Subject: Small four-wheel-drive robot chassis for school courses

Hello,

We run robotics courses for schools and need a four-wheel-drive mini robot chassis. It comes as a kit that pupils finish with a small screwdriver and pliers. We expect to use 3,000 kits a year. Pupils should be able to see how the drive works.

The robot runs indoors on tables and smooth floors, in ordinary damp room air. It must turn on the spot and have at least 15 mm of ground clearance. It carries 250 g low down, including a battery pack of 65 x 60 x 20 mm, and a 60 g controller board that can be reached with the pack in place. Bare, it should weigh under 200 g and, once assembled, fit a tray 190 x 120 x 90 mm inside.

The controller has four reversible two-wire outputs, each on two 0.64 mm square pins at 2.54 mm pitch. It supplies 4 to 6 V and 3 A in all. We want 0.4 m/s at 6 V with the wheels running free. If the loaded robot drives against a wall, its wheels should slip and the motors keep turning. Pupils will also hold a wheel by hand, and that must not strip anything.

At the front we fit a 9 g micro servo that pans a sensor, with its output on the robot's centre line. Its body is 23 x 12.2 mm, its two screw holes are 28 mm apart, and its output sits 5.3 mm off the middle of the body. A later course replaces the drives with continuous-rotation servos of the same size, so these must fit the same places and turn the same wheels. Their output spline has 21 teeth on 4.8 mm.

Line sensors go under the front edge. Our boards and sensors have many hole patterns, for M2.5 or M3 screws.

Regards

## Design

**What the wheels must do**

At the mass limit the loaded robot weighs 200 + 250 + 60 = 510 g, or 5.0 N. With a friction coefficient of 1, each of four equally loaded 60 mm wheels slips at 1.25 N x 30 mm = 0.038 N m. A stiff chassis on an uneven floor can stand on two diagonal wheels, and each then slips at 0.075 N m. The drive must exceed that, even at 4 V.

Turning on the spot asks no more, because the tyre's grip limits the force. So I leave out steering and suspension and run the two sides at different speeds. The wheelbase is 91 mm and the track 96.4 mm. A longer wheelbase would scrub harder in a turn.

**One drive at each wheel, in a servo's outline**

Two motors with a belt along each side would save two motors, but a servo could not then replace a drive at each wheel. A bought continuous-rotation servo needs a signal wire, which the two-pin outputs lack. I therefore design a two-wire gearmotor with the servo's mounting pattern and spline.

Its case is 12.4 mm wide. The plate needs some metal below it, so its edge lies 11 mm under the axle. A 60 mm wheel then leaves 19 mm of clearance. For 0.4 m/s it must turn at 0.4 / (π x 0.06) = 2.1 turns a second, about 130 rpm.

**261:1 inside 12.4 mm**

A flat-sided motor, 8 x 10 x 12 mm, turns at 34,000 rpm, so the reduction is 261:1. Three meshes would need 6.4:1 each. The last wheel would then have about 45 teeth of module 0.4 and measure 18 mm, which is wider than the case. Four meshes fit: 9:47, 10:38, 7:28 and 7:23. They lie on two axes 6.0 mm apart, with the motor 5.6 mm beyond the second.

The motor stalls at 0.9 mN m. With 89% efficiency a mesh, the wheel gets 0.9 mN m x 261 x 0.627 = 0.147 N m. At 4 V about 0.098 N m remains, still above the 0.075 needed. Each motor draws 0.65 A stalled, so four draw 2.6 A.

The last mesh carries 0.147 N m / 4.6 mm = 32 N. On a 4.15 mm face, with a form factor of 0.32, its teeth bend at 32 / (4.15 x 0.4 x 0.32) = 60 MPa. Acetal yields at about 65 MPa, which would leave under a tenth in hand. Damp nylon would leave nothing in the first two gears, at about 45 MPa.

A pupil who grabs a running wheel must also stop the 0.9 g armature, which holds 0.03 J at 34,000 rpm. If the hand does so over 5 mm at the rim, or 0.17 rad, with evenly rising force, the torque peaks at 0.147 + 2 x 0.03 / 0.17 = 0.50 N m. That bends the last teeth by 60 x 0.50 / 0.147 = 204 MPa, and plastic would strip. All four gears are therefore 17-4 PH stainless steel, which yields at about 1,000 MPa once hardened. The weakest part is then the fixed gear pin's seat in the ABS cover. Between its countersink and the pin's chamfer it bears on only 1.0 mm, and about 70 N on 1.2 x 1.0 mm is 58 MPa, more than the 45 MPa or so at which ABS yields.

The first two wheels are cut further in than their pinions stand out, which leaves room for the scatter of sintering.

**Keeping the wheel upright**

The case has room for only 1.35 mm of journal at the output. With 0.1 mm of play, that alone would let the wheel tilt by 4 degrees. So a 1.2 mm hardened pin, pressed into the output gear, runs in a second bearing in the middle case, about 11.5 mm away.

On two diagonal wheels, 2.5 N of weight and 2.5 N of side force load the pin's bearing with about 7.6 N. Over 6.5 mm this bends the pin by 7.6 x 6.5 / 0.17 = 290 MPa. A 10 N sideways knock at the rim gives about 1,000 MPa, which hardened steel bears. The plastic bore is the softer part.

**A bent plate that is the whole frame**

The base is one 1.5 mm sheet of 5052-H32 aluminium with two flanges. Separate motor brackets would add eight or more screws for the pupils. The flanges are 24.5 mm deep at the drives and 7.7 mm between them. If the 16 mm wide band behind the board slots took the whole 250 g in its middle, over 68 mm, it would bend by only 7 MPa.

The nose passes between the front wheels. Its servo window sits 5.3 mm off centre, which puts the output on the centre line. A slot ahead of it holds line sensors. Three slots fan out behind for packs and boards.

**The board above the battery**

A second level keeps the board within reach. Two brass posts hold it 30 mm above the base, which leaves 10 mm over the pack for plugs. Four posts would support it better but hem in the pack. With both posts at the tail, the pack goes in from the front, before the panning sensor is mounted.

The price is an overhang of 73 mm. The 0.6 N board bends the 1 mm deck at its screw heads by about 10 MPa. A push of 5 N on the front edge adds about 190 MPa, which reaches yield, so the deck is no handle. Plugs can push as hard, so it must become 1.5 mm thick, which isn't in the model yet, for 200 / 1.5² = 89 MPa.

**Processes for 3,000 kits**

Plate and deck are laser-cut and anodised together. The slots need no press tool, and the bend radius is one thickness. Posts are sawn from hexagon bar, then drilled and tapped on the lathe.

At 12,000 of each a year, gears, case parts and wheels earn injection moulds. The case is translucent ABS, so the gears show. Its walls are about 1 mm with half a degree of draft. One mould half carries the pins for both gear axes and the motor's seat, and so sets the centre distances. Each gear has a ring recess underneath for its three gates. The gears are moulded from steel powder and sintered. Before they are hardened, the output gear's pin seat is reamed and its hole for the wheel's screw is tapped M2. The pin sits there with at most 0.016 mm of interference, as the 0.04 mm that suits acetal would overstrain steel. The silicone tyres are compression moulded round a loose core.

Motors with their brass pinions, pins, screws, nuts, capacitors and sockets are bought.

**Leads**

Each motor has a 100 nF capacitor and two leads 150 mm long, enough for the front pair to reach the deck. A notch in the case pinches the 1.1 mm wires to 0.85 mm. The two-way sockets fit the controller's pins. The rear ones pass through the tail notch, and the front ones go up beside the nose. The right-hand motors face the other way, so they are plugged in reversed.

**Order of assembly**

We deliver the gearmotors closed. The pupils screw the posts to the base first, because the rear drives' M2 screws later end beneath the lower post screws. Each drive goes in from inside and moves outward through its window. Opposite cases stand 34 mm apart, and a drive needs 11.6 mm to come back out. Tyres, wheels and deck follow. To change a drive, the wheel comes off first.

**Check against the brief**

- Tray: met, at 168 x 105 x 77 mm with loose leads.
- Mass: estimated at 174 g, or 179 g with the 1.5 mm deck, under 200 g, to be weighed. The steel gears are 4 x 0.57 cm³ x 7.6 g/cm³ = 17 g of it, 14 g more than plastic ones.
- Clearance: met, 19 mm with the leads plugged in.
- Payload and pack room: met. The plates bend by at most 10 MPa at rest, of about 190, and the 65 x 60 x 20 mm pack has 68 x 100 x 30 mm.
- Speed: not shown. The 0.41 m/s by calculation leaves out gear drag, and a loss of 3% would miss 0.4. To be tested; if it falls short, the motor must be faster or the reduction smaller.
- Slip before stall: met by calculation on four wheels. On two wheels at 4 V only 30% is in hand for a grippier floor or an off-centre load, so that is to be tested.
- Current: met for the drives, 2.6 A with all four stalled. That leaves 0.4 A for the front servo, whose stall current we need from you. A reversal at full speed briefly takes more than 3 A, so the controller must pause before it.
- Held wheel: met for the gears by calculation, open for a pin's seat. Grabbing a running wheel bends their teeth by about 204 MPa, a fifth of what they bear. The fixed pin's seat in the ABS cover is then loaded past yield, at 58 MPa, and may be pressed oval. A blow to the wheel can load it more. So the seat needs a brass bush 2 mm across, not drawn so far, which lowers the load on the ABS to 70 / (2 x 1.4) = 25 MPa. This is then to be tested by grabbing a running wheel. A held motor also turns 6 x 0.65 = 3.9 W into heat inside the ABS, so the controller must cut it off, after a time still to be measured. Steel gears cost more, sound louder and weigh more than plastic ones.
- Front servo and controller plugs: met, with a 23.5 x 12.5 mm window, holes 28 mm apart and sockets of 2.54 mm pitch.
- Line sensors: open. Their slot lies 42 mm up, while most read within about 10 mm of the floor, so they need spacers to suit your sensor, which the kit lacks.
- Damp air: the stainless gears neither swell nor rust in room air. Their pins are plain bearing steel and can rust where the grease is thin; to be tested. If they do, they must be of hardened stainless steel.
- Servos as drives: window, holes and spline match. The height of the output above the ears must be tried on your servo. If its output is plastic, the wheel needs a 2 x 7 mm screw for plastics in place of the M2 one.
- Screws: met. M2.5 and M3 fit every slot and board hole. All slots are 3.2 mm across, measured square to the slot. At 3.0 mm M3 would have hardly any play, and measured across the plate the two slanted base slots would shrink to 2.8 mm.
- Visible drive, pupils' tools and turning on the spot: met by layout; turning is to be tried on your floors.

design.py (build123d, millimetres) builds the pieces and their assembly, and ends with product, the parts list, where each made piece names the folder of its shop programs. Its other words: bodies: what moves as one, the first standing still; joins: how the copies of a body hold; joints: a tree, each at 0 in the pose drawn; couples: gears, screws, belts and cables; rolls: how it runs on the floor; cables: drawn only; order: each copy with the way it comes from, and how far; show: about six seconds of the product at work; along: threaded on before the wire is fixed; carries: the load of its use; yearly: how many are made in a year; spec: the ratings, loads, sizes and flows of such a product; drives: what moves each axis; tools: tool points with their payload; tolerances: datums, sizes and fits that matter, by piece. Part 1 of 2:

FILE: design.py
"""Four-wheel-drive mini robot chassis: a bent plate, four two-wire gearmotors with spoked wheels, and a slotted deck on two posts.

The nose points to -y and +x is the robot's left. The origin lies on the floor, midway between the wheels.
"""
from math import acos, atan2, cos, degrees, hypot, pi, radians, sin, sqrt, tan

from build123d import *


# ---- Layout
WHEEL_D = 60
AXLE_Y, AXLE_Z = 45.5, WHEEL_D / 2
BASE_TOP = 43.5
SERVO_PITCH = 28  # screw holes of a 9 g micro servo
M2_CLEAR, M3_CLEAR = 2.2, 3.2
DRAFT = 0.5

# ---- Base plate
BASE_T, BASE_HALF_W, BASE_HALF_L = 1.5, 37, 62
BEND_R = 1.5  # one thickness, the least that 5052-H32 bears
FLANGE_LOW, LOBE_LOW = 35.8, 19  # heights of the flange's edge between and under the motors
LOBE_FOOT, LOBE_R, LOBE_ROOT_R = 30.4, 6, 3
MOTOR_WINDOW = (23.5, 12.8)
NOSE_Y, NOSE_TIP_X, NOSE_ROOT_X, NOSE_KNEE_Y = -89.3, 22.6, 30, -70
NOSE_TIP_R, NOSE_KNEE_R = 2, 15
SLOT_W = M3_CLEAR
NOSE_SLOT_Y, NOSE_SLOT_END_Y, NOSE_SLOT_X, NOSE_SLOT_SWEEP, NOSE_SLOT_R = -82.4, -70.8, 19, 20, 1
NOSE_WINDOW, NOSE_WINDOW_Y = (23.5, 12.5), -65.6  # takes a 9 g micro servo, 23 x 12.2, with its output on the centre line
BOARD_HOLES = [(15, -43.7), (15, -20.5), (20, -13.5)]
FAN_FRONT_Y, FAN_REAR_Y, FAN_FRONT_PITCH, FAN_REAR_PITCH = -15.5, 32.3, 9.3, 27.5
TAIL_SLOT_L, TAIL_NOTCH_W, TAIL_NOTCH_Y = 61, 10, 48.2

# ---- Deck and posts
POST_X, POST_Y, POST_L, POST_AF = 28, 55.5, 30, 4.7
POST_THREAD, POST_TAP_DRILL = 3, 2.5
POST_THREAD_L, POST_HOLE_L, POST_SINK_D = 7, 9, 3.4
DECK_T, DECK_W, DECK_L, DECK_R = 1, 70, 78, 5
DECK_SLOTS, DECK_SLOT_PITCH, DECK_SLOT_L = 7, 10, 48
DECK_CROSS_Y, DECK_CROSS_L = 34, 61

# ---- Gearmotor case. Its z runs from the bottom up the output axis, its x from the output toward the motor.
CASE_L, CASE_W, CASE_R, CASE_X, WALL = 23, 12.4, 1.2, 5.3, 1
LOWER_SEAM, UPPER_SEAM, EAR_TOP, COVER_TOP, BOSS_TOP, SPLINE_TOP = 5.5, 15.7, 18.3, 22.5, 26.6, 29.9
EAR_SPAN, EAR_W, EAR_SLIT, EAR_R = 32.3, 11.8, 1.1, 0.6
BOSS_D, SMALL_BOSS_D = 12.2, 6.4
COVER_ROOF, BOSS_ROOF = 21.3, 25.4
COLLAR_D, COLLAR_Z, PIP_TOP = 7, 25.1, 27.3  # a collar under the roof lengthens the output's bearing, a pip on it the idler pin's seat
BOSS_GROOVE, BOSS_GROOVE_DEEP = (3.6, 5.1), 0.2  # behind the wheel
CASE_SCREW_PITCH = (19.7, 9.1)
CORNER_BOSS_R, COVER_BOSS_R, SCREW_CHANNEL_W = 1.65, 1.42, 1.1
CASE_SCREW_D, CASE_SCREW_L, CASE_SCREW_THREAD_L, CASE_SCREW_HEAD = 1.2, 19, 6, (2, 0.7)
CASE_SCREW_CLEAR, CASE_SCREW_PILOT, PILOT_END, HEAD_NOTCH_R = 1.3, 1, 21.3, 1.15
BOTTOM_EDGE, BOTTOM_HOLE_D = 0.6, 2.8
LEAD_NOTCH = (2.8, 1.3)
LEAD_GRIP = 0.85  # behind its mouth the notch closes to this, and pinches the wires' insulation
FLOOR_UNDER, STEP_TOP, STEP_PLAY = 14.6, 16.2, 0.1
LUG, LUG_X, LUG_TOP = (1.4, 1), (-1, 5.6), 6.5  # lugs that set the bottom cover in the middle case
MOTOR_PAD, MOTOR_PAD_X = (1, 3), 8.6
# Two like pins. The idler pin is pressed into the middle case and seated in the gear cover. The output pin is pressed into the output gear
# and runs in the middle case, so that the wheel's two bearings lie far apart.
PIN_D, PIN_L, PIN_BOSS_D = 1.2, 13, 3.2
OUTPUT_PIN_Z, IDLER_PIN_Z, PIN_ROOF = 11.9, 13.6, 25.2  # lower ends of the pins, and the mouth of the idler pin's upper seat
PIN_BORE, PIN_GUIDE_D = PIN_D + 0.04, PIN_D + 0.02  # running and push fit on the ground pin
OUTPUT_SEAT_D, IDLER_SEAT_D = PIN_D - 0.011, PIN_D - 0.01  # press fits, reamed to P7 in steel and moulded in ABS. Both pins are also shut in at both ends
END_PLAY = 0.2  # at the free ends of motor and pins
PAD_RELIEF_R, BOSS_RELIEF_R = 5, 5.15  # pad, steps and screw bosses are cut back to these radii from a gear that passes them
LEAD_IN, ROOT_R = 0.3, 0.3  # chamfer of seats, radius of moulded inside corners

# ---- Motor: a flat-sided can of size M10, which is bought with its pinion on
MOTOR_D, MOTOR_FLATS, MOTOR_L, MOTOR_CAP_L = 10, 8, 12, 1.5
MOTOR_NOSE, MOTOR_SHAFT_D, MOTOR_SHAFT_PLAY = (4, 0.8), 0.8, 0.02
MOTOR_SEAT_D, POCKET_PLAY = MOTOR_NOSE[0] + 0.02, 0.1  # the nose locates the motor, the pocket keeps it from turning
PINION_Z, PINION_L, PINION_GRIP = 15.7, 2, 0.004
ARMATURE_D, ARMATURE_Z, ARMATURE_SLOT, AIR_GAP = 6.4, (3.8, 10.6), 0.9, 0.15
COMMUTATOR_D = 2
TAB, TAB_Y, WIRE_Z = (2, 0.2, 1.4), 3.1, 1.6
CAPACITOR, CAPACITOR_LEAD_D, CAPACITOR_BEND_R = (2.2, 3.2), 0.45, 0.6
CAPACITOR_X, CAPACITOR_Z = 6.2, 2.35  # it lies in the empty room beside the motor
MOTOR_Z = FLOOR_UNDER - MOTOR_L

# ---- Gear train, 261:1. Each mesh from the motor on: module, teeth of the pinion, teeth of the wheel
MESHES = [(0.2, 9, 47), (0.25, 10, 38), (0.35, 7, 28), (0.4, 7, 23)]
# Their tooth forms: the pressure angle, then for pinion and wheel the shift, and how far the flank reaches outside and inside the pitch circle,
# in modules. The third mesh's shifts draw it in to the centre distance of its neighbours. With the bores' play taken up the contact ratios
# are 1.3, 1.3, 1.15 and 1.1. At stall, with the whole load on one tip, the first two gears' teeth bend by 45 MPa and the others by 62 at most
# The first two wheels are shifted in further than their pinions are out, which leaves room for the scatter of sintering
TOOTH_FORMS = [(20, (0.5, 1.35, 0.8), (-0.75, 0.8, 1.2)),
               (22.5, (0.35, 1.3, 0.75), (-0.5, 0.8, 1.15)),
               (25, (0.4, 1.2, 0.55), (-0.74, 0.4, 1.25)),
               (22.5, (0.25, 1.15, 0.4), (-0.25, 0.75, 0.8))]
BACKLASH = 0.04
IDLER_X = MESHES[3][0] * sum(MESHES[3][1:]) / 2
MOTOR_X = IDLER_X + MESHES[0][0] * sum(MESHES[0][1:]) / 2
THRUST_PLAY = 0.1  # at each of the three thrust faces on a pin
GEAR_Z, GEAR_FACE = [15.9, 17.05, 18.5], [0.8, 1, 2]  # undersides and face widths of the three compound gears
OUTPUT_Z, OUTPUT_TOP = 20.85, COLLAR_Z - THRUST_PLAY
GEAR_L = [above - THRUST_PLAY - z for z, above in zip(GEAR_Z, (GEAR_Z[2], OUTPUT_Z, PIN_ROOF))]
THRUST_NOSE_D = 1.8  # the third gear's teeth end level with the output gear's, and this nose bears on the cover
WEB_R, WEB_DEEP = (1.8, 3.2), [0.2, 0.4, 0.5, 1.2]  # each gear's underside is recessed between hub and rim, which sinks its gates
JOURNAL_D, JOURNAL_BORE, JOURNAL_TOP = 5, 5.1, 26.7
SPLINE_TEETH, SPLINE_D, SPLINE_ROOT_D, SPLINE_LAND = 21, 4.8, 4.3, 0.2  # micro servo spline, 21 teeth
HUB_PILOT_D, HUB_PILOT_END, HUB_THREAD_L = 1.6, 25.4, 3.7  # tapped M2

# ---- Wheel. Its z runs outward from the middle of the rim.
RIM_W, RIM_BORE_R, RIM_LIP_R, RIM_EDGE = 8, 23.3, 24.9, 0.7
RIB_D, RIB_W, RIB_BAND, RIB_WEB, RIB_EDGE_R = 55.9, 5, 1.3, 1.6, 0.5  # under the tyre
HUB_R, HUB_FACE, HUB_BACK, HUB_EDGE_R = 9, 2.7, -1, 0.8
HUB_BOSS_R, HUB_BOSS_END, HUB_SEAT = 4.1, -RIM_W / 2, -1.1  # the spline's end bears on the seat
HUB_RECESS_R, HUB_RECESS_Z = 7.9, 0.7
HUB_HOLE_D, HUB_HOLE_PITCH = 2.4, 12
HUB_SCREW_CLEAR, HUB_SCREW_ROOM, HUB_SCREW_SEAT = 2.2, 4.9, 1.9
SPOKES, SPOKE_W, SPOKE_END_Z, SPOKE_END_R, WHEEL_DRAFT = 5, (5, 4.4), (-3.3, 0.3), 1.5, 1
SPOKE_FOOT_R = 1.2  # each spoke's face blends into the rim
SPOKE_SLOT, SPOKE_SLOT_W, WINDOW_R = (10.3, 21.8), 2, (9.2, 23.6)  # the rim overlaps the windows' outer edge
TYRE_W, TREAD_W, TREAD_RIBS, TREAD_GROOVE, SHOULDER_R = 7.6, 5.8, 160, (0.5, 0.35), 27.6
TYRE_GRIP = 0.5  # groove and lips are moulded 2% under the rim and stretched onto it

WIRE_D, SOCKET_PITCH, SOCKET_L = 1.1, 2.54, 14
SOCKET_CAVITY, SOCKET_MOUTH, SOCKET_NOSE = 1.8, 1, 0.8  # takes 0.64 square header pins
SOCKET_WINDOW, SOCKET_WINDOW_Z = (1.5, 2), 4.5

# ---- Screws: (thread, length, head diameter, head height). The motor screws pass through plain nuts
POST_SCREW, MOTOR_SCREW, HUB_SCREW = (3, 6, 5.6, 2.4), (2, 8, 4, 1.6), (2, 6, 4, 1.6)
NUT_AF, NUT_H = 4, 1.6

# ---- The four corners: side (+1 left), end (-1 front), and the angle at which the wheel stands
CORNERS = {"front left": (1, -1, 238), "front right": (-1, -1, 190), "rear right": (-1, 1, 354), "rear left": (1, 1, 249)}
GEARMOTOR_X = BASE_HALF_W - BASE_T - EAR_TOP
WHEEL_Z = SPLINE_TOP - HUB_SEAT
LOBE_Y = AXLE_Y - CASE_X
DECK_Z = BASE_TOP + POST_L

ON_FLOOR = (Align.CENTER, Align.CENTER, Align.MIN)


def level(z):
    return Plane.XY.offset(z)


def polar(r, angle):
    return r * cos(angle), r * sin(angle)


def both_sides(half):
    """The points of a symmetric outline, from those of its +x half."""
    return half + [(-x, y) for x, y in reversed(half)]


def corners_at(sketch, *points):
    """The sketch's corners that lie at these points or at their mirror images in x."""
    return [v for v in sketch.vertices() if any(hypot(abs(v.X) - x, v.Y - y) < 0.01 for x, y in points)]


# ---------------------------------------------------------------- Plates and posts

def base_top_sketch():
    """The flat between the two bends, with the nose."""
    half_w = BASE_HALF_W - BASE_T - BEND_R
    tip, knee = (NOSE_TIP_X, NOSE_Y), (NOSE_ROOT_X, NOSE_KNEE_Y)
    sweep = radians(NOSE_SLOT_SWEEP)
    outer_end = NOSE_SLOT_X + (NOSE_SLOT_END_Y - NOSE_SLOT_Y) * tan(sweep)
    outer_knee, inner_knee = (NOSE_SLOT_X, NOSE_SLOT_Y), (NOSE_SLOT_X - SLOT_W * tan(pi / 4 - sweep / 2), NOSE_SLOT_Y + SLOT_W)
    with BuildSketch() as top:
        Polygon(*both_sides([tip, knee, (NOSE_ROOT_X, -BASE_HALF_L), (half_w, -BASE_HALF_L), (half_w, BASE_HALF_L)]), align=None)
        fillet(corners_at(top, tip), NOSE_TIP_R)
        fillet(corners_at(top, knee), NOSE_KNEE_R)
        # Nose slot with swept-back ends, for line sensors
        arm = [outer_knee, (outer_end, NOSE_SLOT_END_Y), (outer_end - SLOT_W / cos(sweep), NOSE_SLOT_END_Y), inner_knee]
        Polygon(*both_sides(arm), align=None, mode=Mode.SUBTRACT)
        fillet(corners_at(top, outer_knee, inner_knee), NOSE_SLOT_R)
        with Locations((-CASE_X, NOSE_WINDOW_Y)):
            Rectangle(*NOSE_WINDOW, mode=Mode.SUBTRACT)
            with GridLocations(SERVO_PITCH, 0, 2, 1):
                Circle(M2_CLEAR / 2, mode=Mode.SUBTRACT)
        with Locations(both_sides(BOARD_HOLES)):
            Circle(M3_CLEAR / 2, mode=Mode.SUBTRACT)
        # Three slots that fan out toward the tail
        for k in (-1, 0, 1):
            front, rear = k * FAN_FRONT_PITCH, k * FAN_REAR_PITCH
            w = SLOT_W / 2 / cos(atan2(rear - front, FAN_REAR_Y - FAN_FRONT_Y))  # so that the slot has its width square to its length
            Polygon((front - w, FAN_FRONT_Y), (front + w, FAN_FRONT_Y), (rear + w, FAN_REAR_Y), (rear - w, FAN_REAR_Y), align=None, mode=Mode.SUBTRACT)
        # Tail slot for the posts, with a notch for plugs
        with Locations((0, POST_Y)):
            Rectangle(TAIL_SLOT_L, M3_CLEAR, mode=Mode.SUBTRACT)
            Rectangle(TAIL_NOTCH_W, POST_Y - TAIL_NOTCH_Y, align=(Align.CENTER, Align.MAX), mode=Mode.SUBTRACT)
    return top.sketch


def flange_sketch():
    """One flange below its bend: along the chassis, and height above the floor."""
    root = (2 * LOBE_Y - BASE_HALF_L, FLANGE_LOW)
    feet = [(LOBE_Y - LOBE_FOOT / 2, LOBE_LOW), (LOBE_Y + LOBE_FOOT / 2, LOBE_LOW)]
    knee = (BASE_HALF_L, FLANGE_LOW)
    with BuildSketch() as flange:
        Polygon(*both_sides([root, *feet, knee, (BASE_HALF_L, BASE_TOP - BASE_T - BEND_R)]), align=None)
        fillet(corners_at(flange, *feet, knee), LOBE_R)
        fillet(corners_at(flange, root), LOBE_ROOT_R)
        with Locations(both_sides([(LOBE_Y, AXLE_Z)])):
            Rectangle(*MOTOR_WINDOW, mode=Mode.SUBTRACT)
            with GridLocations(SERVO_PITCH, 0, 2, 1):
                Circle(M2_CLEAR / 2, mode=Mode.SUBTRACT)
    return flange.sketch


def make_base_plate():
    top, flange = base_top_sketch(), flange_sketch()
    outer_r = BEND_R + BASE_T
    with BuildPart() as plate:
        with BuildSketch(Plane.YZ.offset(BASE_HALF_W - BASE_T)):
            add(flange)
        extrude(amount=BASE_T)
        with BuildSketch(Plane.XZ):
            with Locations((BASE_HALF_W - outer_r, BASE_TOP - outer_r)):
                Circle(outer_r)
                Circle(BEND_R, mode=Mode.SUBTRACT)
                Rectangle(outer_r, outer_r, align=Align.MIN, mode=Mode.INTERSECT)
        extrude(amount=BASE_HALF_L, both=True)
        mirror(about=Plane.YZ)
        with BuildSketch(level(BASE_TOP - BASE_T)):
            add(top)
        extrude(amount=BASE_T)
    return plate.part


def make_deck():
    with BuildPart() as deck:
        with BuildSketch():
            RectangleRounded(DECK_W, DECK_L, DECK_R)
            with GridLocations(DECK_SLOT_PITCH, 0, DECK_SLOTS, 1):
                Rectangle(SLOT_W, DECK_SLOT_L, mode=Mode.SUBTRACT)
            with GridLocations(0, 2 * DECK_CROSS_Y, 1, 2):
                Rectangle(DECK_CROSS_L, M3_CLEAR, mode=Mode.SUBTRACT)
        extrude(amount=DECK_T)
    return deck.part


def make_post():
    """Hexagon spacer, tapped M3 at both ends."""
    thread_r, drill_r, sink_r = POST_THREAD / 2, POST_TAP_DRILL / 2, POST_SINK_D / 2
    with BuildPart() as post:
        with BuildSketch():
            RegularPolygon(POST_AF / 2, 6, major_radius=False)
        extrude(amount=POST_L)
        for end in (Plane.XZ, Plane((0, 0, POST_L), x_dir=(1, 0, 0), z_dir=(0, 1, 0))):
            with BuildSketch(end):
                Polygon((0, 0), (sink_r, 0), (thread_r, sink_r - thread_r), (thread_r, POST_THREAD_L), (drill_r, POST_THREAD_L),
                        (drill_r, POST_HOLE_L), (0, POST_HOLE_L + drill_r / tan(radians(59))), align=None)
            revolve(axis=Axis.Z, mode=Mode.SUBTRACT)
    return post.part


# ---------------------------------------------------------------- Gearmotor case

CASE_SCREWS = [(CASE_X + i * CASE_SCREW_PITCH[0] / 2, j * CASE_SCREW_PITCH[1] / 2) for i in (-1, 1) for j in (-1, 1)]


def lean(height):
    """How far a drafted wall moves over this height."""
    return height * tan(radians(DRAFT))


def case_sketch(z):
    with BuildSketch(level(z)) as outline:
        with Locations((CASE_X, 0)):
            RectangleRounded(CASE_L, CASE_W, CASE_R)
    return outline.sketch


def room_sketch(z, boss_r, inset=0, end_x=None):
    """The inside of the case between its walls and corner bosses."""
    start_x, end_x = CASE_X - CASE_L / 2 + WALL, end_x or CASE_X + CASE_L / 2 - WALL
    with BuildSketch(level(z)) as room:
        with Locations(((start_x + end_x) / 2, 0)):
            Rectangle(end_x - start_x - 2 * inset, CASE_W - 2 * WALL - 2 * inset)
        with Locations(CASE_SCREWS):
            Circle(boss_r + inset, mode=Mode.SUBTRACT)
        fillet(room.vertices(), 2 * ROOT_R)
    return room.sketch


def motor_sketch(z, grow=0, x=0):
    with BuildSketch(level(z)) as can:
        with Locations((x, 0)):
            Circle(MOTOR_D / 2 + grow)
            Rectangle(MOTOR_FLATS + 2 * grow, 2 * MOTOR_D, mode=Mode.INTERSECT)
    return can.sketch


def pocket_sketch(grow):
    """The motor's pocket at the lower seam. The two screws beside it run in channels that are open to it."""
    can = motor_sketch(0, grow, MOTOR_X)
    with BuildSketch(level(LOWER_SEAM)) as pocket:
        add(can)
        for x, y in CASE_SCREWS[2:]:
            with Locations(Pos(MOTOR_X, 0) * Rot(0, 0, degrees(atan2(y, x - MOTOR_X)))):
                Rectangle(hypot(x - MOTOR_X, y), SCREW_CHANNEL_W, align=(Align.MIN, Align.CENTER))
    return pocket.sketch


def boss_sketch(z, inset=0):
    """The round boss over the output gear and the small one over the idler pin."""
    with BuildSketch(level(z)) as boss:
        Circle(BOSS_D / 2 - inset)
        with Locations((IDLER_X, 0)):
            Circle(SMALL_BOSS_D / 2 - inset)
        fillet(boss.vertices().filter_by(lambda v: abs(v.Y) > WALL), ROOT_R)
    return boss.sketch


def hollow(sketch, depth):
    """A room that narrows from its mouth by the draft, with a rounded floor; depth is signed along z."""
    way = Axis((0, 0, 0), (0, 0, depth))
    with BuildPart() as room:
        extrude(sketch, amount=abs(depth), dir=way.direction)
        mouth, *walls, _ = room.faces().sort_by(way)
        draft(walls, Plane(mouth.center(), z_dir=way.direction), DRAFT)
        fillet(room.faces().sort_by(way)[-1].edges(), ROOT_R)
    return room.part


def bottom_cover_room():
    width, mouth = LEAD_NOTCH
    with BuildPart() as room:
        add(hollow(room_sketch(LOWER_SEAM, CORNER_BOSS_R), WALL - LOWER_SEAM))
        extrude(pocket_sketch(1.5 * STEP_PLAY), amount=MOTOR_Z - END_PLAY - LOWER_SEAM, taper=DRAFT)
        # The leads' notch: a flared mouth, and a land that clamps them against the middle case
        with BuildSketch(Plane.XZ):
            with Locations((CASE_X - CASE_L / 2, LOWER_SEAM)):
                Polygon((-WALL, 0), (-WALL, -mouth), (0, -mouth), (mouth - LEAD_GRIP, -LEAD_GRIP), (2 * WALL, -LEAD_GRIP), (2 * WALL, 0), align=None)
        extrude(amount=width / 2, both=True)
    return room.part


def make_bottom_cover():
    room = bottom_cover_room()
    lug_y = CASE_W / 2 - WALL - STEP_PLAY / 2 - LUG[1] / 2
    with BuildPart() as cover:
        extrude(case_sketch(LOWER_SEAM), amount=-LOWER_SEAM, taper=DRAFT)
        chamfer(cover.faces().sort_by(Axis.Z)[0].edges(), BOTTOM_EDGE)
        add(room, mode=Mode.SUBTRACT)
        # Ribs on the long walls, whose tips stand inside the middle case
        with BuildSketch(level(WALL)):
            with Locations([(x, side * (lug_y + LUG[1] / 4)) for x in LUG_X for side in (-1, 1)]):
                Rectangle(LUG[0], 1.5 * LUG[1])
        extrude(amount=LOWER_SEAM - WALL, taper=DRAFT)
        with BuildSketch(level(LOWER_SEAM)):
            with Locations([(x, side * (lug_y + lean(LOWER_SEAM) / 2)) for x in LUG_X for side in (-1, 1)]):
                Rectangle(LUG[0] - 2 * lean(LOWER_SEAM), LUG[1] - lean(LOWER_SEAM))
        extrude(amount=LUG_TOP - LOWER_SEAM, taper=6 * DRAFT)
        # This pad and the two corner bosses keep the motor in its pocket
        with BuildSketch(level(WALL)):
            with Locations((MOTOR_PAD_X, 0)):
                Rectangle(*MOTOR_PAD)
        extrude(amount=MOTOR_Z - END_PLAY - WALL, taper=DRAFT)
        Cylinder(BOTTOM_HOLE_D / 2, WALL, align=ON_FLOOR, mode=Mode.SUBTRACT)
        with Locations(CASE_SCREWS):
            Cylinder(CASE_SCREW_CLEAR / 2, LOWER_SEAM, align=ON_FLOOR, mode=Mode.SUBTRACT)
        # The corners are notched for the screw heads
        with BuildSketch():
            with Locations([(x + (x - CASE_X) / abs(x - CASE_X) * HEAD_NOTCH_R, y + y / abs(y) * HEAD_NOTCH_R) for x, y in CASE_SCREWS]):
                RectangleRounded(4 * HEAD_NOTCH_R, 4 * HEAD_NOTCH_R, HEAD_NOTCH_R)
        extrude(amount=CASE_SCREW_HEAD[1], mode=Mode.SUBTRACT)
    return cover.part


def middle_case_room():
    """The motor's pocket with its lead-ins, the empty room beside it, and the four screw holes."""
    depth = FLOOR_UNDER - LOWER_SEAM
    grow = POCKET_PLAY / 2 + lean(depth)
    with BuildPart() as room:
        add(hollow(room_sketch(LOWER_SEAM, CORNER_BOSS_R, end_x=MOTOR_X - MOTOR_FLATS / 2 - grow - WALL), depth))
        # A boss stays under each gear pin
        for x, pin_z in ((0, OUTPUT_PIN_Z), (IDLER_X, IDLER_PIN_Z)):
            with BuildSketch(level(FLOOR_UNDER)):
                with Locations((x, 0)):
                    Circle(PIN_BOSS_D / 2)
            extrude(amount=pin_z - WALL - FLOOR_UNDER, taper=DRAFT, mode=Mode.SUBTRACT)
        extrude(pocket_sketch(grow), amount=depth, taper=DRAFT)
        extrude(motor_sketch(LOWER_SEAM, grow + LEAD_IN / 2, MOTOR_X), amount=2 * LEAD_IN, taper=15)
        with Locations((MOTOR_X, 0, FLOOR_UNDER)):
            Cone((MOTOR_SEAT_D + LEAD_IN) / 2, MOTOR_SEAT_D / 2, LEAD_IN, align=ON_FLOOR)
        with BuildSketch(level(UPPER_SEAM)):
            with Locations(CASE_SCREWS):
                Circle(CASE_SCREW_CLEAR / 2)
        extrude(amount=LOWER_SEAM - UPPER_SEAM, taper=-DRAFT)
    return room.part


def make_middle_case():
    room, steps, groove = middle_case_room(), room_sketch(0, COVER_BOSS_R, STEP_PLAY / 2), web_recess(0)
    with BuildPart() as case:
        extrude(case_sketch(LOWER_SEAM), amount=UPPER_SEAM - LOWER_SEAM, taper=DRAFT)
        # A step at each end of the gear floor locates the gear cover
        with BuildSketch(level(UPPER_SEAM)):
            add(steps)
            with Locations((IDLER_X, 0)):
                Rectangle(2 * BOSS_RELIEF_R, CASE_W, mode=Mode.SUBTRACT)
        extrude(amount=STEP_TOP - UPPER_SEAM)
        add(room, mode=Mode.SUBTRACT)
        # The first gear is too thin to sink its gates whole, so a groove like its recess faces it in the floor
        with Locations(Plane((IDLER_X, 0, UPPER_SEAM), z_dir=(0, 0, -1))):
            add(groove, mode=Mode.SUBTRACT)
        # The output pin's bearing and the idler pin's seat, each in the thrust pad of its lowest gear
        for x, d, floor_z, gear_z in ((0, PIN_BORE, OUTPUT_PIN_Z - END_PLAY, GEAR_Z[1]), (IDLER_X, IDLER_SEAT_D, IDLER_PIN_Z, GEAR_Z[0])):
            pad_z = gear_z - THRUST_PLAY
            with BuildSketch(level(UPPER_SEAM)):
                with Locations((x, 0)):
                    Circle(PIN_BOSS_D / 2)
                if pad_z > GEAR_Z[0]:
                    with Locations((IDLER_X, 0)):
                        Circle(PAD_RELIEF_R, mode=Mode.SUBTRACT)
            extrude(amount=pad_z - UPPER_SEAM)
            with Locations((x, 0, pad_z)):
                CounterSinkHole(d / 2, (d + LEAD_IN) / 2, pad_z - floor_z, 50)
        with Locations((MOTOR_X, 0, FLOOR_UNDER)):
            Cylinder(MOTOR_SEAT_D / 2, STEP_TOP - FLOOR_UNDER, align=ON_FLOOR, mode=Mode.SUBTRACT)
    return case.part


def gear_cover_room():
    with BuildPart() as room:
        add(hollow(room_sketch(UPPER_SEAM, COVER_BOSS_R), COVER_ROOF - UPPER_SEAM))
        add(hollow(boss_sketch(COVER_ROOF - WALL, WALL), BOSS_ROOF - COVER_ROOF + WALL))
        with BuildSketch(level(UPPER_SEAM)):
            Circle(BOSS_RELIEF_R)
        extrude(amount=GEAR_Z[2] - UPPER_SEAM, taper=DRAFT)
        with Locations([(x, y, UPPER_SEAM) for x, y in CASE_SCREWS]):
            Cylinder(CASE_SCREW_PILOT / 2, PILOT_END - UPPER_SEAM, align=ON_FLOOR)
        # The collar and the pad that hang from the roof are the thrust faces of the output gear and the third gear
        for x, d, z in ((0, COLLAR_D, COLLAR_Z), (IDLER_X, PIN_BOSS_D, PIN_ROOF)):
            with Locations((x, 0, z)):
                Cone(d / 2, d / 2 + BOSS_ROOF - z, BOSS_ROOF - z, align=ON_FLOOR, mode=Mode.SUBTRACT)
    return room.part


def make_gear_cover():
    room = gear_cover_room()
    with BuildPart() as cover:
        extrude(case_sketch(UPPER_SEAM), amount=COVER_TOP - UPPER_SEAM, taper=DRAFT)
        extrude(boss_sketch(COVER_TOP), amount=BOSS_TOP - COVER_TOP, taper=DRAFT)
        # Two ears, each with a screw hole that is slit to the end
        with BuildSketch(level(UPPER_SEAM)):
            with Locations((CASE_X, 0)):
                RectangleRounded(EAR_SPAN, EAR_W, EAR_R)
                with GridLocations(SERVO_PITCH, 0, 2, 1):
                    Circle(M2_CLEAR / 2, mode=Mode.SUBTRACT)
                with GridLocations(EAR_SPAN, 0, 2, 1):
                    Rectangle(EAR_SPAN - SERVO_PITCH, EAR_SLIT, mode=Mode.SUBTRACT)
        extrude(amount=EAR_TOP - UPPER_SEAM, taper=DRAFT)
        add(room, mode=Mode.SUBTRACT)
        with BuildSketch(level(BOSS_TOP)):
            Circle(BOSS_GROOVE[1])
            Circle(BOSS_GROOVE[0], mode=Mode.SUBTRACT)
        extrude(amount=-BOSS_GROOVE_DEEP, mode=Mode.SUBTRACT)
        # The output's bearing, and the idler pin's upper seat under its pip
        with Locations(Plane((0, 0, COLLAR_Z), z_dir=(0, 0, -1))):
            CounterSinkHole(JOURNAL_BORE / 2, (JOURNAL_BORE + LEAD_IN) / 2, BOSS_TOP - COLLAR_Z, 90)
        with BuildSketch(level(PIP_TOP)):
            with Locations((IDLER_X, 0)):
                Circle(PIN_BOSS_D / 2 - LEAD_IN)
        extrude(amount=BOSS_TOP - BOSS_GROOVE_DEEP - PIP_TOP, taper=-10)
        with Locations(Plane((IDLER_X, 0, PIN_ROOF), z_dir=(0, 0, -1))):
            CounterSinkHole(PIN_GUIDE_D / 2, (PIN_GUIDE_D + LEAD_IN) / 2, IDLER_PIN_Z + PIN_L + END_PLAY - PIN_ROOF, 60)
    return cover.part


# ---------------------------------------------------------------- Gears

def gear_sketch(module, teeth, pressure_angle, shift, outside, inside):
    """Involute teeth with fully rounded roots, the first one centred on +x. Inside the base circle a flank runs on radially."""
    alpha, step = radians(pressure_angle), 2 * pi / teeth
    pitch_r = module * teeth / 2
    base_r, tip_r, foot_r = pitch_r * cos(alpha), pitch_r + module * outside, pitch_r - module * inside
    start_r = max(base_r, foot_r)
    thickness = module * (pi / 2 + 2 * shift * tan(alpha)) - BACKLASH / 2

    def on_flank(r, k, hand):
        roll = acos(min(base_r / r, 1))
        return polar(r, k * step + hand * (thickness / (2 * pitch_r) + tan(alpha) - alpha - tan(roll) + roll))

    with BuildSketch() as gear:
        with BuildLine():
            for k in range(teeth):
                for hand in (-1, 1):
                    flank = Spline(*[on_flank(start_r + (tip_r - start_r) * (i / 4) ** 2, k, hand) for i in range(5)])
                    if foot_r < base_r:
                        flank = Line(on_flank(foot_r, k, hand), on_flank(base_r, k, hand))
                Line(on_flank(tip_r, k, -1), on_flank(tip_r, k, 1))
                TangentArc(flank @ 0, on_flank(foot_r, k + 1, -1), tangent=-(flank % 0))
        make_face()
    return gear.sketch


def pinion_sketch(k):
    return gear_sketch(MESHES[k][0], MESHES[k][1], TOOTH_FORMS[k][0], *TOOTH_FORMS[k][1])


def wheel_sketch(k):
    return gear_sketch(MESHES[k][0], MESHES[k][2], TOOTH_FORMS[k][0], *TOOTH_FORMS[k][2])


def spline_sketch():
    step = 2 * pi / SPLINE_TEETH
    tip, root = SPLINE_LAND / SPLINE_D, step / 2 - SPLINE_LAND / SPLINE_ROOT_D / 2
    tooth = [(SPLINE_ROOT_D, -root), (SPLINE_D, -tip), (SPLINE_D, tip), (SPLINE_ROOT_D, root)]
    with BuildSketch() as spline:
        Polygon(*[polar(d / 2, k * step + angle) for k in range(SPLINE_TEETH) for d, angle in tooth], align=None)
    return spline.sketch


def web_recess(k):
    """The ring between hub and rim in the underside of the wheel of mesh k."""
    with BuildPart() as recess:
        with BuildSketch():
            Circle(WEB_R[1])
            Circle(WEB_R[0], mode=Mode.SUBTRACT)
        extrude(amount=WEB_DEEP[k], taper=6 * DRAFT)
        fillet(recess.faces().sort_by(Axis.Z)[-1].edges(), ROOT_R / 2)
    return recess.part


def compound_gear(k):
    """The wheel of one mesh with the pinion of the next on top of it."""
    wheel, pinion, recess = wheel_sketch(k), pinion_sketch(k + 1), web_recess(k)
    with BuildPart() as gear:
        extrude(wheel, amount=GEAR_FACE[k], dir=(0, 0, 1))
        extrude(pinion, amount=min(GEAR_L[k], OUTPUT_TOP - GEAR_Z[k]), dir=(0, 0, 1))
        Cylinder(THRUST_NOSE_D / 2, GEAR_L[k], align=ON_FLOOR)
        add(recess, mode=Mode.SUBTRACT)
        with Locations(Plane.YX):
            CounterSinkHole(PIN_BORE / 2, (PIN_BORE + LEAD_IN) / 2, GEAR_L[k], 50)
    return gear.part


def make_first_gear():
    return compound_gear(0)


def make_second_gear():
    return compound_gear(1)


def make_third_gear():
    return compound_gear(2)


def output_gear_room():
    """The recess in the underside, and the seat on whose floor the output pin stops."""
    recess = web_recess(3)
    with BuildPart() as room:
        add(recess)
        Cylinder(OUTPUT_SEAT_D / 2, OUTPUT_PIN_Z + PIN_L - OUTPUT_Z, align=ON_FLOOR)
        Cone((OUTPUT_SEAT_D + LEAD_IN) / 2, OUTPUT_SEAT_D / 2, LEAD_IN, align=ON_FLOOR)
    return room.part


def make_output_gear():
    """It has no stop lug, so it turns without end."""
    wheel, spline, room = wheel_sketch(3), spline_sketch(), output_gear_room()
    top = SPLINE_TOP - OUTPUT_Z
    with BuildPart() as gear:
        extrude(spline, amount=top, dir=(0, 0, 1))
        with Locations((0, 0, top - SPLINE_D)):
            Cone(SPLINE_D / 2 - LEAD_IN + SPLINE_D, SPLINE_D / 2 - LEAD_IN, SPLINE_D, align=ON_FLOOR, mode=Mode.INTERSECT)
        extrude(wheel, amount=OUTPUT_TOP - OUTPUT_Z, dir=(0, 0, 1))
        Cylinder(JOURNAL_D / 2, JOURNAL_TOP - OUTPUT_Z, align=ON_FLOOR)
        fillet(gear.edges().filter_by(GeomType.CIRCLE).filter_by(lambda e: abs(e.radius - JOURNAL_D / 2) < 0.01).sort_by(Axis.Z)[0], ROOT_R / 2)
        add(room, mode=Mode.SUBTRACT)
        with Locations((0, 0, top)):
            Hole(HUB_PILOT_D / 2, SPLINE_TOP - HUB_PILOT_END)
            CounterSinkHole(HUB_SCREW[0] / 2, (HUB_SCREW[0] + LEAD_IN) / 2, HUB_THREAD_L, 50)
    return gear.part


# ---------------------------------------------------------------- Wheel and tyre

def make_wheel():
    spline = spline_sketch()
    half, rib_r, rib_z = RIM_W / 2, RIB_D / 2, RIB_W / 2
    band_r, web_z = rib_r - RIB_BAND, RIB_WEB / 2
    open_r = RIM_BORE_R + (half - SPOKE_END_Z[0]) * tan(radians(WHEEL_DRAFT))
    root_w, tip_w = SPOKE_W
    with BuildPart() as wheel:
        # The dished disc, whose face turns up into the rim
        with BuildSketch(Plane.XZ) as disc:
            foot = (open_r, SPOKE_END_Z[1])
            Polygon((0, HUB_BACK), (HUB_R, HUB_BACK), (RIM_BORE_R, SPOKE_END_Z[0]), (RIM_LIP_R, SPOKE_END_Z[0]),
                    (RIM_LIP_R, HUB_FACE), (open_r, HUB_FACE), foot, (HUB_R, HUB_FACE), (0, HUB_FACE), align=None)
            fillet(corners_at(disc, foot), SPOKE_FOOT_R)
        revolve(axis=Axis.Z)
        # Five windows and five slots leave the spokes as pairs of ribs
        with BuildSketch(level(-half)) as windows:
            Circle(WINDOW_R[1])
            Circle(WINDOW_R[0], mode=Mode.SUBTRACT)
            with PolarLocations(0, SPOKES):
                Polygon((0, -root_w / 2), (RIM_LIP_R, -tip_w / 2), (RIM_LIP_R, tip_w / 2), (0, root_w / 2), align=None, mode=Mode.SUBTRACT)
            fillet(windows.vertices().filter_by(lambda v: hypot(v.X, v.Y) > RIM_BORE_R), SPOKE_END_R)
            fillet(windows.vertices().filter_by(lambda v: hypot(v.X, v.Y) < SPOKE_SLOT[0]), HUB_EDGE_R)
            with PolarLocations(sum(SPOKE_SLOT) / 2, SPOKES):
                RectangleRounded(SPOKE_SLOT[1] - SPOKE_SLOT[0], SPOKE_SLOT_W, HUB_EDGE_R / 2)
        extrude(amount=RIM_W, taper=-WHEEL_DRAFT, mode=Mode.SUBTRACT)
        # The rim, with a rib that is cored from both sides
        with BuildSketch(Plane.XZ) as rim:
            side = [(RIM_LIP_R, half), (RIM_LIP_R + lean(2 * half), web_z), (band_r - lean(half), web_z), (band_r, rib_z), (rib_r, rib_z)]
            Polygon((open_r, half), (RIM_BORE_R, RIM_EDGE - half), (open_r, -half), *[(r, -z) for r, z in side], *reversed(side), align=None)
            fillet(rim.vertices().filter_by(lambda v: v.X > rib_r - 0.01 or abs(v.Y) < web_z + 0.01), RIB_EDGE_R)
        revolve(axis=Axis.Z)
        # The hub: cored from the back round a boss with the spline socket
        with BuildSketch(level(HUB_BACK)):
            Circle(HUB_RECESS_R)
        extrude(amount=HUB_RECESS_Z - HUB_BACK, taper=WHEEL_DRAFT, mode=Mode.SUBTRACT)
        with BuildSketch(level(HUB_RECESS_Z)):
            Circle(HUB_BOSS_R)
        extrude(amount=HUB_BOSS_END - HUB_RECESS_Z, taper=WHEEL_DRAFT)
        fillet(wheel.faces().filter_by(Plane.XY).filter_by_position(Axis.Z, HUB_RECESS_Z - 0.01, HUB_RECESS_Z + 0.01).edges(), ROOT_R)
        with BuildSketch(level(HUB_BOSS_END)):
            add(spline)
        extrude(amount=HUB_SEAT - HUB_BOSS_END, mode=Mode.SUBTRACT)
        with Locations((0, 0, HUB_BOSS_END)):
            Cone((SPLINE_D + LEAD_IN) / 2, SPLINE_D / 2 - LEAD_IN, 1.5 * LEAD_IN, align=ON_FLOOR, mode=Mode.SUBTRACT)
        with Locations((0, 0, HUB_FACE)):
            CounterBoreHole(HUB_SCREW_CLEAR / 2, HUB_SCREW_ROOM / 2, HUB_FACE - HUB_SCREW_SEAT)
            with GridLocations(0, HUB_HOLE_PITCH, 1, 2):
                Hole(HUB_HOLE_D / 2)
    return wheel.part


def make_tyre():
    tread_r, groove_r, lip_r = WHEEL_D / 2, RIB_D / 2 - TYRE_GRIP, RIM_LIP_R - TYRE_GRIP
    side = [(groove_r, RIB_W / 2), (lip_r, RIB_W / 2), (lip_r, TYRE_W / 2), (SHOULDER_R, TYRE_W / 2), (tread_r, TREAD_W / 2)]
    with BuildPart() as tyre:
        with BuildSketch(Plane.XZ) as section:
            Polygon(*[(r, -z) for r, z in side], *reversed(side), align=None)
            fillet(section.vertices().filter_by(lambda v: abs(v.X - groove_r) < 0.01), RIB_EDGE_R)
            fillet(section.vertices().filter_by(lambda v: abs(v.X - SHOULDER_R) < 0.01), 4 * RIB_EDGE_R)
        revolve(axis=Axis.Z)
        with BuildSketch(level(-TYRE_W / 2)):
            with PolarLocations(tread_r, TREAD_RIBS, start_angle=180 / TREAD_RIBS):
                Rectangle(2 * TREAD_GROOVE[1], TREAD_GROOVE[0])
        extrude(amount=TYRE_W, mode=Mode.SUBTRACT)
    return tyre.part


# ---------------------------------------------------------------- Bought parts

def pan_screw(d, length, head_d, head_h, point=0.12):
    """A pan head screw with a cross recess; point is the length of its tip's taper in diameters."""
    with BuildPart() as screw:
        with BuildSketch(Plane.XZ) as section:
            tip_r = max(d / 2 - point * d, d / 10)
            Polygon((0, -length), (tip_r, -length), (d / 2, point * d - length), (d / 2, 0), (head_d / 2, 0), (head_d / 2, head_h), (0, head_h), align=None)
            fillet(section.vertices().group_by(Axis.Y)[-1].sort_by(Axis.X)[-1], 0.55 * head_h)
        revolve(axis=Axis.Z)
        for plane in (Plane.XZ, Plane.YZ):
            with BuildSketch(plane):
                Polygon((-0.08 * head_d, 0.3 * head_h), (0.08 * head_d, 0.3 * head_h), (0.27 * head_d, head_h), (-0.27 * head_d, head_h), align=None)
            extrude(amount=0.06 * head_d, both=True, mode=Mode.SUBTRACT)
    return screw.part


def make_post_screw():
    return pan_screw(*POST_SCREW)


def make_motor_screw():
    return pan_screw(*MOTOR_SCREW)


def make_hub_screw():
    return pan_screw(*HUB_SCREW)


def make_case_screw():
    return pan_screw(CASE_SCREW_D, CASE_SCREW_L, *CASE_SCREW_HEAD, point=0.3)


def make_motor_nut():
    with BuildPart() as nut:
        Cylinder(NUT_AF / sqrt(3), NUT_H, align=ON_FLOOR)
        chamfer(nut.edges().filter_by(GeomType.CIRCLE), NUT_H / 6)
        with BuildSketch():
            RegularPolygon(NUT_AF / 2, 6, major_radius=False, rotation=30)
        extrude(amount=NUT_H, mode=Mode.INTERSECT)
        Hole(MOTOR_SCREW[0] / 2)
    return nut.part


def make_gear_pin():
    with BuildPart() as pin:
        Cylinder(PIN_D / 2, PIN_L, align=ON_FLOOR)
        chamfer(pin.edges().filter_by(GeomType.CIRCLE), PIN_D / 10)
    return pin.part


def make_motor():
    """The can with its front bush, brush cap and two solder tabs; z = 0 at the cap's end."""
    with BuildPart() as motor:
        extrude(motor_sketch(0), amount=MOTOR_L)
        chamfer(motor.faces().sort_by(Axis.Z)[-1].edges(), LEAD_IN)
        Cylinder(MOTOR_NOSE[0] / 2, MOTOR_L + MOTOR_NOSE[1], align=ON_FLOOR)
        with GridLocations(0, 2 * TAB_Y + TAB[1], 1, 2):
            Box(*TAB, align=(Align.CENTER, Align.CENTER, Align.MAX))
        with Locations((0, 0, MOTOR_CAP_L)):
            Cylinder(ARMATURE_D / 2 + AIR_GAP, ARMATURE_Z[1] + 2 * AIR_GAP - MOTOR_CAP_L, align=ON_FLOOR, mode=Mode.SUBTRACT)
        with Locations((0, 0, MOTOR_CAP_L / 3)):
            Cylinder((MOTOR_SHAFT_D + MOTOR_SHAFT_PLAY) / 2, MOTOR_L + MOTOR_CAP_L, align=ON_FLOOR, mode=Mode.SUBTRACT)
    return motor.part


def make_motor_rotor():
    """Shaft, commutator and three-pole armature."""
    foot = MOTOR_CAP_L / 3 + MOTOR_SHAFT_PLAY
    with BuildPart() as rotor:
        with Locations((0, 0, foot)):
            Cylinder(MOTOR_SHAFT_D / 2, PINION_Z + PINION_L - MOTOR_Z - foot, align=ON_FLOOR)
        chamfer(rotor.edges().sort_by(Axis.Z)[-1], MOTOR_SHAFT_D / 10)
        with BuildSketch(level(ARMATURE_Z[0])):
            Circle(ARMATURE_D / 2)
            with PolarLocations(ARMATURE_D / 2, 3):
                Rectangle(ARMATURE_D / 2, ARMATURE_SLOT, mode=Mode.SUBTRACT)
        extrude(amount=ARMATURE_Z[1] - ARMATURE_Z[0])
        with Locations((0, 0, MOTOR_CAP_L + AIR_GAP)):
            Cylinder(COMMUTATOR_D / 2, ARMATURE_Z[0] - MOTOR_CAP_L, align=ON_FLOOR)
    return rotor.part


def make_pinion():
    """The motor's maker presses it on, flush with the shaft's end, before the motor is closed."""
    teeth = pinion_sketch(0)
    with BuildPart() as pinion:
        extrude(teeth, amount=PINION_L, dir=(0, 0, 1))
        Hole((MOTOR_SHAFT_D - PINION_GRIP) / 2)
    return pinion.part


def make_capacitor():
    """Its leads are bent to lie against the inner faces of the motor's tabs."""
    reach, half = MOTOR_X - CAPACITOR_X, TAB_Y - CAPACITOR_LEAD_D / 2
    with BuildPart() as capacitor:
        Cylinder(CAPACITOR[0] / 2, CAPACITOR[1], rotation=(90, 0, 0))
        fillet(capacitor.edges().filter_by(GeomType.CIRCLE), CAPACITOR[0] / 3)
        with BuildLine() as leads:
            FilletPolyline((reach, -half), (0, -half), (0, half), (reach, half), radius=CAPACITOR_BEND_R)
        with BuildSketch(Plane.YZ.offset(reach)):
            with Locations((-half, 0)):
                Circle(CAPACITOR_LEAD_D / 2)
        sweep(path=leads.wire())
    return capacitor.part


def make_socket():
    """Two-way crimp housing; the header pins go in at z = 0 and the wires leave at the top."""
    with BuildPart() as socket:
        Box(2 * SOCKET_PITCH, SOCKET_PITCH, SOCKET_L, align=ON_FLOOR)
        with GridLocations(SOCKET_PITCH, 0, 2, 1):
            Box(SOCKET_MOUTH, SOCKET_MOUTH, SOCKET_L, align=ON_FLOOR, mode=Mode.SUBTRACT)
            with Locations((0, 0, SOCKET_NOSE)):
                Box(SOCKET_CAVITY, SOCKET_CAVITY, SOCKET_L, align=ON_FLOOR, mode=Mode.SUBTRACT)
            with Locations((0, SOCKET_PITCH / 2, SOCKET_WINDOW_Z)):
                Box(SOCKET_WINDOW[0], SOCKET_CAVITY, SOCKET_WINDOW[1], align=ON_FLOOR, mode=Mode.SUBTRACT)
    return socket.part


def make_socket_contact():
    """A box contact with its crimp barrel."""
    with BuildPart() as contact:
        with Locations((0, 0, SOCKET_NOSE)):
            Box(SOCKET_CAVITY, SOCKET_CAVITY, SOCKET_L / 2, align=ON_FLOOR)
            Cylinder((SOCKET_CAVITY - LEAD_IN) / 2, SOCKET_L - 2 * SOCKET_NOSE, align=ON_FLOOR)
            Box(SOCKET_MOUTH, SOCKET_MOUTH, SOCKET_L / 2 - SOCKET_NOSE, align=ON_FLOOR, mode=Mode.SUBTRACT)
    return contact.part


# ---------------------------------------------------------------- Places

def gearmotor_place(side, end):
    return Plane((side * GEARMOTOR_X, end * AXLE_Y, AXLE_Z), x_dir=(0, -end, 0), z_dir=(side, 0, 0)).location


def train_angles(output_angle):
    """The angles of pinion, first, second and third gear at which all teeth are in mesh."""
    angles = [output_angle]
    for (_, pinion, wheel), toward in zip(reversed(MESHES), (0, 180, 0, 0)):
        angles.append((toward + 180 + (180 - wheel * (angles[-1] - toward)) / pinion) % 360)
    return angles[:0:-1]


def in_gearmotors(*places):
    """These places in each of the four gearmotors."""
    return [gearmotor_place(side, end) * place for side, end, _ in CORNERS.values() for place in places]


def on_outputs(z):
    return [gearmotor_place(side, end) * Pos(0, 0, z) * Rot(0, 0, angle) for side, end, angle in CORNERS.values()]


def in_trains(k, x, z):
    return [gearmotor_place(side, end) * Pos(x, 0, z) * Rot(0, 0, train_angles(angle)[k]) for side, end, angle in CORNERS.values()]


# The leads are 150 long, so that the front pair too reaches a board on the deck. They hang loose in two loops
# For each: the way from the case to the socket, the socket's mouth, and the direction across its two ways.
REAR_WAY = [(21, 59, 30), (16, 66, 30), (8, 66, 30), (3, 59, 30), (2, 46, 29), (8, 40, 29), (14, 45, 28), (15, 56, 27), (16, 66, 26), (11, 72, 24), (5, 68, 22),
            (6, 58, 20), (13, 52, 19), (21, 53, 19), (24, 60, 19), (21, 67, 17)]

LEADS = {
    "front left": ([(20, -57, 30), (14, -60, 30), (6, -58, 30), (1, -50, 30), (1, -40, 30), (7, -34, 29), (14, -38, 28), (14, -47, 27), (11, -54, 26), (4, -54, 25),
                    (1, -47, 24), (2, -39, 22), (10, -34, 20), (17, -39, 19), (20, -49, 19), (21, -57, 21), (19.6, -64.5, 18.5)], (15.5, -72, 2.8), (1, -0.6, 0)),
    "front right": ([(-19, -58, 28), (-12, -62.5, 24), (-11.5, -71, 24.5), (-19.5, -70.5, 28), (-21, -60, 24), (-18, -50, 20), (-10, -44, 21), (-4, -36, 21), (-4, -28, 20),
                     (-10, -22, 19), (-16, -27, 18), (-15, -36, 17), (-9, -46, 17), (-7, -55, 20), (-10, -63, 18)], (-9.7, -77.3, 4.7), (0.3, 0.6, 0.8)),
    "rear right": ([(-x, y, z) for x, y, z in REAR_WAY], (-18, 77, 6), (1, 0, 0)),
    "rear left": (REAR_WAY, (16, 77, 6), (1, 0, 0)),
}


def socket_place(corner):
    way, mouth, across = LEADS[corner]
    up = (Vector(way[-1]) - Vector(mouth)).normalized()
    return Plane(mouth, x_dir=Vector(across) - up * up.dot(Vector(across)), z_dir=up).location


def wire(corner, pole, finish):
    """One wire, from its tab on the motor through the bottom cover and the notch to its contact in the socket."""
    case, socket = gearmotor_place(*CORNERS[corner][:2]), socket_place(corner)
    half, notch_z, wall_x = pole * (WIRE_D + 0.1) / 2, LOWER_SEAM - LEAD_GRIP / 2, CASE_X - CASE_L / 2
    tab_y = pole * (TAB_Y + TAB[1] / 2)
    inside = [(MOTOR_X - TAB[0] / 2, tab_y, WIRE_Z), (CAPACITOR_X, tab_y, WIRE_Z), (wall_x + 2 * WALL, half, notch_z), (wall_x - WALL, half, notch_z)]
    back = tuple(-Plane(case).x_dir)
    through = [["frame", tuple((case * Pos(p)).position), back] for p in inside]
    end = (socket * Pos(pole * SOCKET_PITCH / 2, 0, SOCKET_L - 2 * SOCKET_NOSE)).position
    way = [Vector(through[-1][1]), *map(Vector, LEADS[corner][0][:-1]), end]
    headings = [(after - before).normalized() for before, after in zip(way, way[2:])] + [-Plane(socket).z_dir]
    across = [Plane(case).y_dir]
    for heading in headings:
        across.append((across[-1] - heading * heading.dot(across[-1])).normalized())
    twist = across[-1].get_signed_angle(Plane(socket).x_dir, headings[-1])  # the pair twists evenly from the notch to the socket
    for k, (here, heading) in enumerate(zip(way[1:-1], headings), 1):
        side = across[k].rotate(Axis((0, 0, 0), heading), twist * k / len(headings))
        through.append(["frame", tuple(here + side * half), tuple(heading)])
    through.append(["frame", tuple(end), tuple(headings[-1])])
    return {"d": WIRE_D, "finish": finish, "through": through}


if __name__ == "__main__":
    flip = Rot(180, 0, 0)
    ears = [CASE_X - SERVO_PITCH / 2, CASE_X + SERVO_PITCH / 2]
    post, post_screw, motor_screw, motor_nut = make_post(), make_post_screw(), make_motor_screw(), make_motor_nut()
    bottom_cover, middle_case, gear_cover, case_screw = make_bottom_cover(), make_middle_case(), make_gear_cover(), make_case_screw()
    motor, motor_rotor, capacitor, gear_pin = make_motor(), make_motor_rotor(), make_capacitor(), make_gear_pin()
    pinion, first_gear, second_gear, third_gear = make_pinion(), make_first_gear(), make_second_gear(), make_third_gear()
    output_gear, wheel, tyre, hub_screw = make_output_gear(), make_wheel(), make_tyre(), make_hub_screw()
    socket, socket_contact = make_socket(), make_socket_contact()
    assembly = Compound(children=[
        make_base_plate(),  # Base plate-1
        Pos(0, POST_Y - DECK_CROSS_Y, DECK_Z) * make_deck(),  # Deck-1
        *[Pos(x, POST_Y, BASE_TOP) * Rot(0, 0, 30) * post for x in (POST_X, -POST_X)],  # Post
        *[Pos(x, POST_Y, BASE_TOP - BASE_T) * flip * post_screw for x in (POST_X, -POST_X)],  # Post screw
        *[Pos(x, POST_Y, DECK_Z + DECK_T) * post_screw for x in (POST_X, -POST_X)],  # Post screw
        *[place * bottom_cover for place in in_gearmotors(Pos())],  # Bottom cover
        *[place * middle_case for place in in_gearmotors(Pos())],  # Middle case
        *[place * gear_cover for place in in_gearmotors(Pos())],  # Gear cover
        *[place * flip * case_screw for place in in_gearmotors(*[Pos(x, y, CASE_SCREW_HEAD[1]) for x, y in CASE_SCREWS])],  # Case screw
        *[place * gear_pin for place in in_gearmotors(Pos(0, 0, OUTPUT_PIN_Z), Pos(IDLER_X, 0, IDLER_PIN_Z))],  # Gear pin
        *[place * motor for place in in_gearmotors(Pos(MOTOR_X, 0, MOTOR_Z))],  # Motor
        *[place * motor_rotor for place in in_trains(0, MOTOR_X, MOTOR_Z)],  # Motor rotor
        *[place * capacitor for place in in_gearmotors(Pos(CAPACITOR_X, 0, CAPACITOR_Z))],  # Suppression capacitor
        *[place * pinion for place in in_trains(0, MOTOR_X, PINION_Z)],  # Pinion
        *[place * first_gear for place in in_trains(1, IDLER_X, GEAR_Z[0])],  # First gear
        *[place * second_gear for place in in_trains(2, 0, GEAR_Z[1])],  # Second gear
        *[place * third_gear for place in in_trains(3, IDLER_X, GEAR_Z[2])],  # Third gear
        *[place * output_gear for place in on_outputs(OUTPUT_Z)],  # Output gear
        *[place * wheel for place in on_outputs(WHEEL_Z)],  # Wheel
        *[place * tyre for place in on_outputs(WHEEL_Z)],  # Tyre
        *[place * hub_screw for place in on_outputs(WHEEL_Z + HUB_SCREW_SEAT)],  # Hub screw
        *[place * motor_screw for place in in_gearmotors(*[Pos(x, 0, EAR_TOP + BASE_T) for x in ears])],  # Motor screw
        *[place * motor_nut for place in in_gearmotors(*[Pos(x, 0, UPPER_SEAM - NUT_H) * Rot(0, 0, 30) for x in ears])],  # Motor nut
        *[socket_place(corner) * socket for corner in CORNERS],  # Socket
        *[socket_place(corner) * Pos(pole * SOCKET_PITCH / 2, 0, 0) * socket_contact for corner in CORNERS for pole in (-1, 1)],  # Socket contact
    ])


# ---------------------------------------------------------------- The product

UNITS = list(enumerate(CORNERS, 1))
MOTOR_NAME = "M10 brushed DC motor 8 x 10 x 12 with 9-tooth brass pinion, 6 V, 34000 rpm, stall 0.9 mNm at 0.65 A"
# N m at the wheel. On the floor a laden tyre slips at about the first; a wheel that is held stalls its motor at the second.
RATED_TORQUE, STALL_TORQUE = 0.035, 0.147
SOCKET_NAME = "2-way crimp socket, 2.54 mm pitch, 3 A"
# From the motor on: body, its gear, the x of its axis in the case
TRAIN = [("rotor", "Pinion", MOTOR_X), ("first gear", "First gear", IDLER_X), ("second gear", "Second gear", 0),
         ("third gear", "Third gear", IDLER_X), ("wheel", "Output gear", 0)]
# What the moulds of case and gears hold: on the pins' seats, on their running bores, on the journal and the motor's seat, and in position
SEAT_BAND, BORE_BAND, JOURNAL_BAND, POSITION = [-0.035, 0.035], [-0.03, 0.04], [-0.04, 0.04], 0.1
REAMED_BAND = [-0.005, 0.005]  # the output pin's seat, finished with a bottoming reamer whose short lead the pin's chamfer clears
FLOOR_MID, ROOF_MID = (FLOOR_UNDER + UPPER_SEAM) / 2, (BOSS_ROOF + BOSS_TOP) / 2


def fit(x, z, d, band, **more):
    return {"at": [x, 0, z], "d": d, "size": band, **more}


def copies(piece, n, each):
    """The copies of a piece that belong to corner n."""
    return [f"{piece}-{(n - 1) * each + k + 1}" for k in range(each)]


def corner_bodies(n, corner):
    return {f"{corner} wheel": [f"{piece}-{n}" for piece in ("Output gear", "Wheel", "Tyre", "Hub screw")] + copies("Gear pin", n, 2)[:1],
            f"{corner} rotor": [f"Motor rotor-{n}", f"Pinion-{n}"],
            **{f"{corner} {body}": [f"{gear}-{n}"] for body, gear, _ in TRAIN[1:4]}}


def corner_joints(corner):
    """Every axis points to +x, so that a positive turn of a wheel drives forward."""
    case = gearmotor_place(*CORNERS[corner][:2])
    heights = [PINION_Z, *GEAR_Z, OUTPUT_Z]
    return [{"name": f"{corner} {body}", "type": "hinge", "on": "frame", "moves": f"{corner} {body}",
             "at": tuple((case * Pos(x, 0, z + WALL / 2)).position), "axis": [1, 0, 0]} for (body, _, x), z in zip(TRAIN, heights)][::-1]


def corner_couples(n, corner):
    """The four meshes, counted from the wheel, which is the controlled axis, back to the motor that drives it."""
    return [{"follows": f"{corner} {fast[0]}", "drive": f"{corner} {slow[0]}", "ratio": -wheel_teeth / pinion_teeth, "between": [f"{fast[1]}-{n}", f"{slow[1]}-{n}"]}
            for fast, slow, (_, pinion_teeth, wheel_teeth) in zip(TRAIN, TRAIN[1:], MESHES)][::-1]


def corner_joins(n):
    # The tyre is not pressed on but stretched over the rim's rib, and grips by its own tension
    output_pin, idler_pin = copies("Gear pin", n, 2)
    return [[output_pin, f"Output gear-{n}", "press"], [idler_pin, f"Middle case-{n}", "press"],
            [f"Suppression capacitor-{n}", f"Motor-{n}", "solder"], [f"Tyre-{n}", f"Wheel-{n}", "press"]]


def put(names, side, travel):
    return {"put": names, "from": [side, 0, 0], "travel": travel}


def corner_groups(n, corner):
    """What is built aside: motor, output shaft and gearmotor by the factory, the wheel with its tyre by the buyer."""
    # The leads are soldered on with the capacitor, and the gears get PAO grease, which suits steel and ABS, before their cover goes on; neither is a step here
    side = CORNERS[corner][0]
    output_pin, idler_pin = copies("Gear pin", n, 2)
    return [
        {"group": f"{corner} motor", "steps": [
            {"put": [f"Motor-{n}", f"Motor rotor-{n}", f"Pinion-{n}"]}, put([f"Suppression capacitor-{n}"], -side, 5)]},
        # The output gear lies face down on an anvil and takes its pin, pressed to a depth stop, before either goes into the case
        {"group": f"{corner} output shaft", "steps": [{"put": [f"Output gear-{n}"]}, put([output_pin], -side, 8)]},
        {"group": f"{corner} gearmotor", "steps": [
            {"put": [f"Middle case-{n}"]}, put([idler_pin], side, 8), put([f"@{corner} motor"], -side, 16),
            *[put([f"{gear}-{n}"], side, 12) for _, gear, _ in TRAIN[1:4]], put([f"@{corner} output shaft"], side, 16),
            put([f"Gear cover-{n}"], side, 16), put([f"Bottom cover-{n}"], -side, 8), put(copies("Case screw", n, 4), -side, 22)]},
        {"group": f"{corner} wheel", "steps": [{"put": [f"Wheel-{n}"]}, put([f"Tyre-{n}"], side, 10)]}]
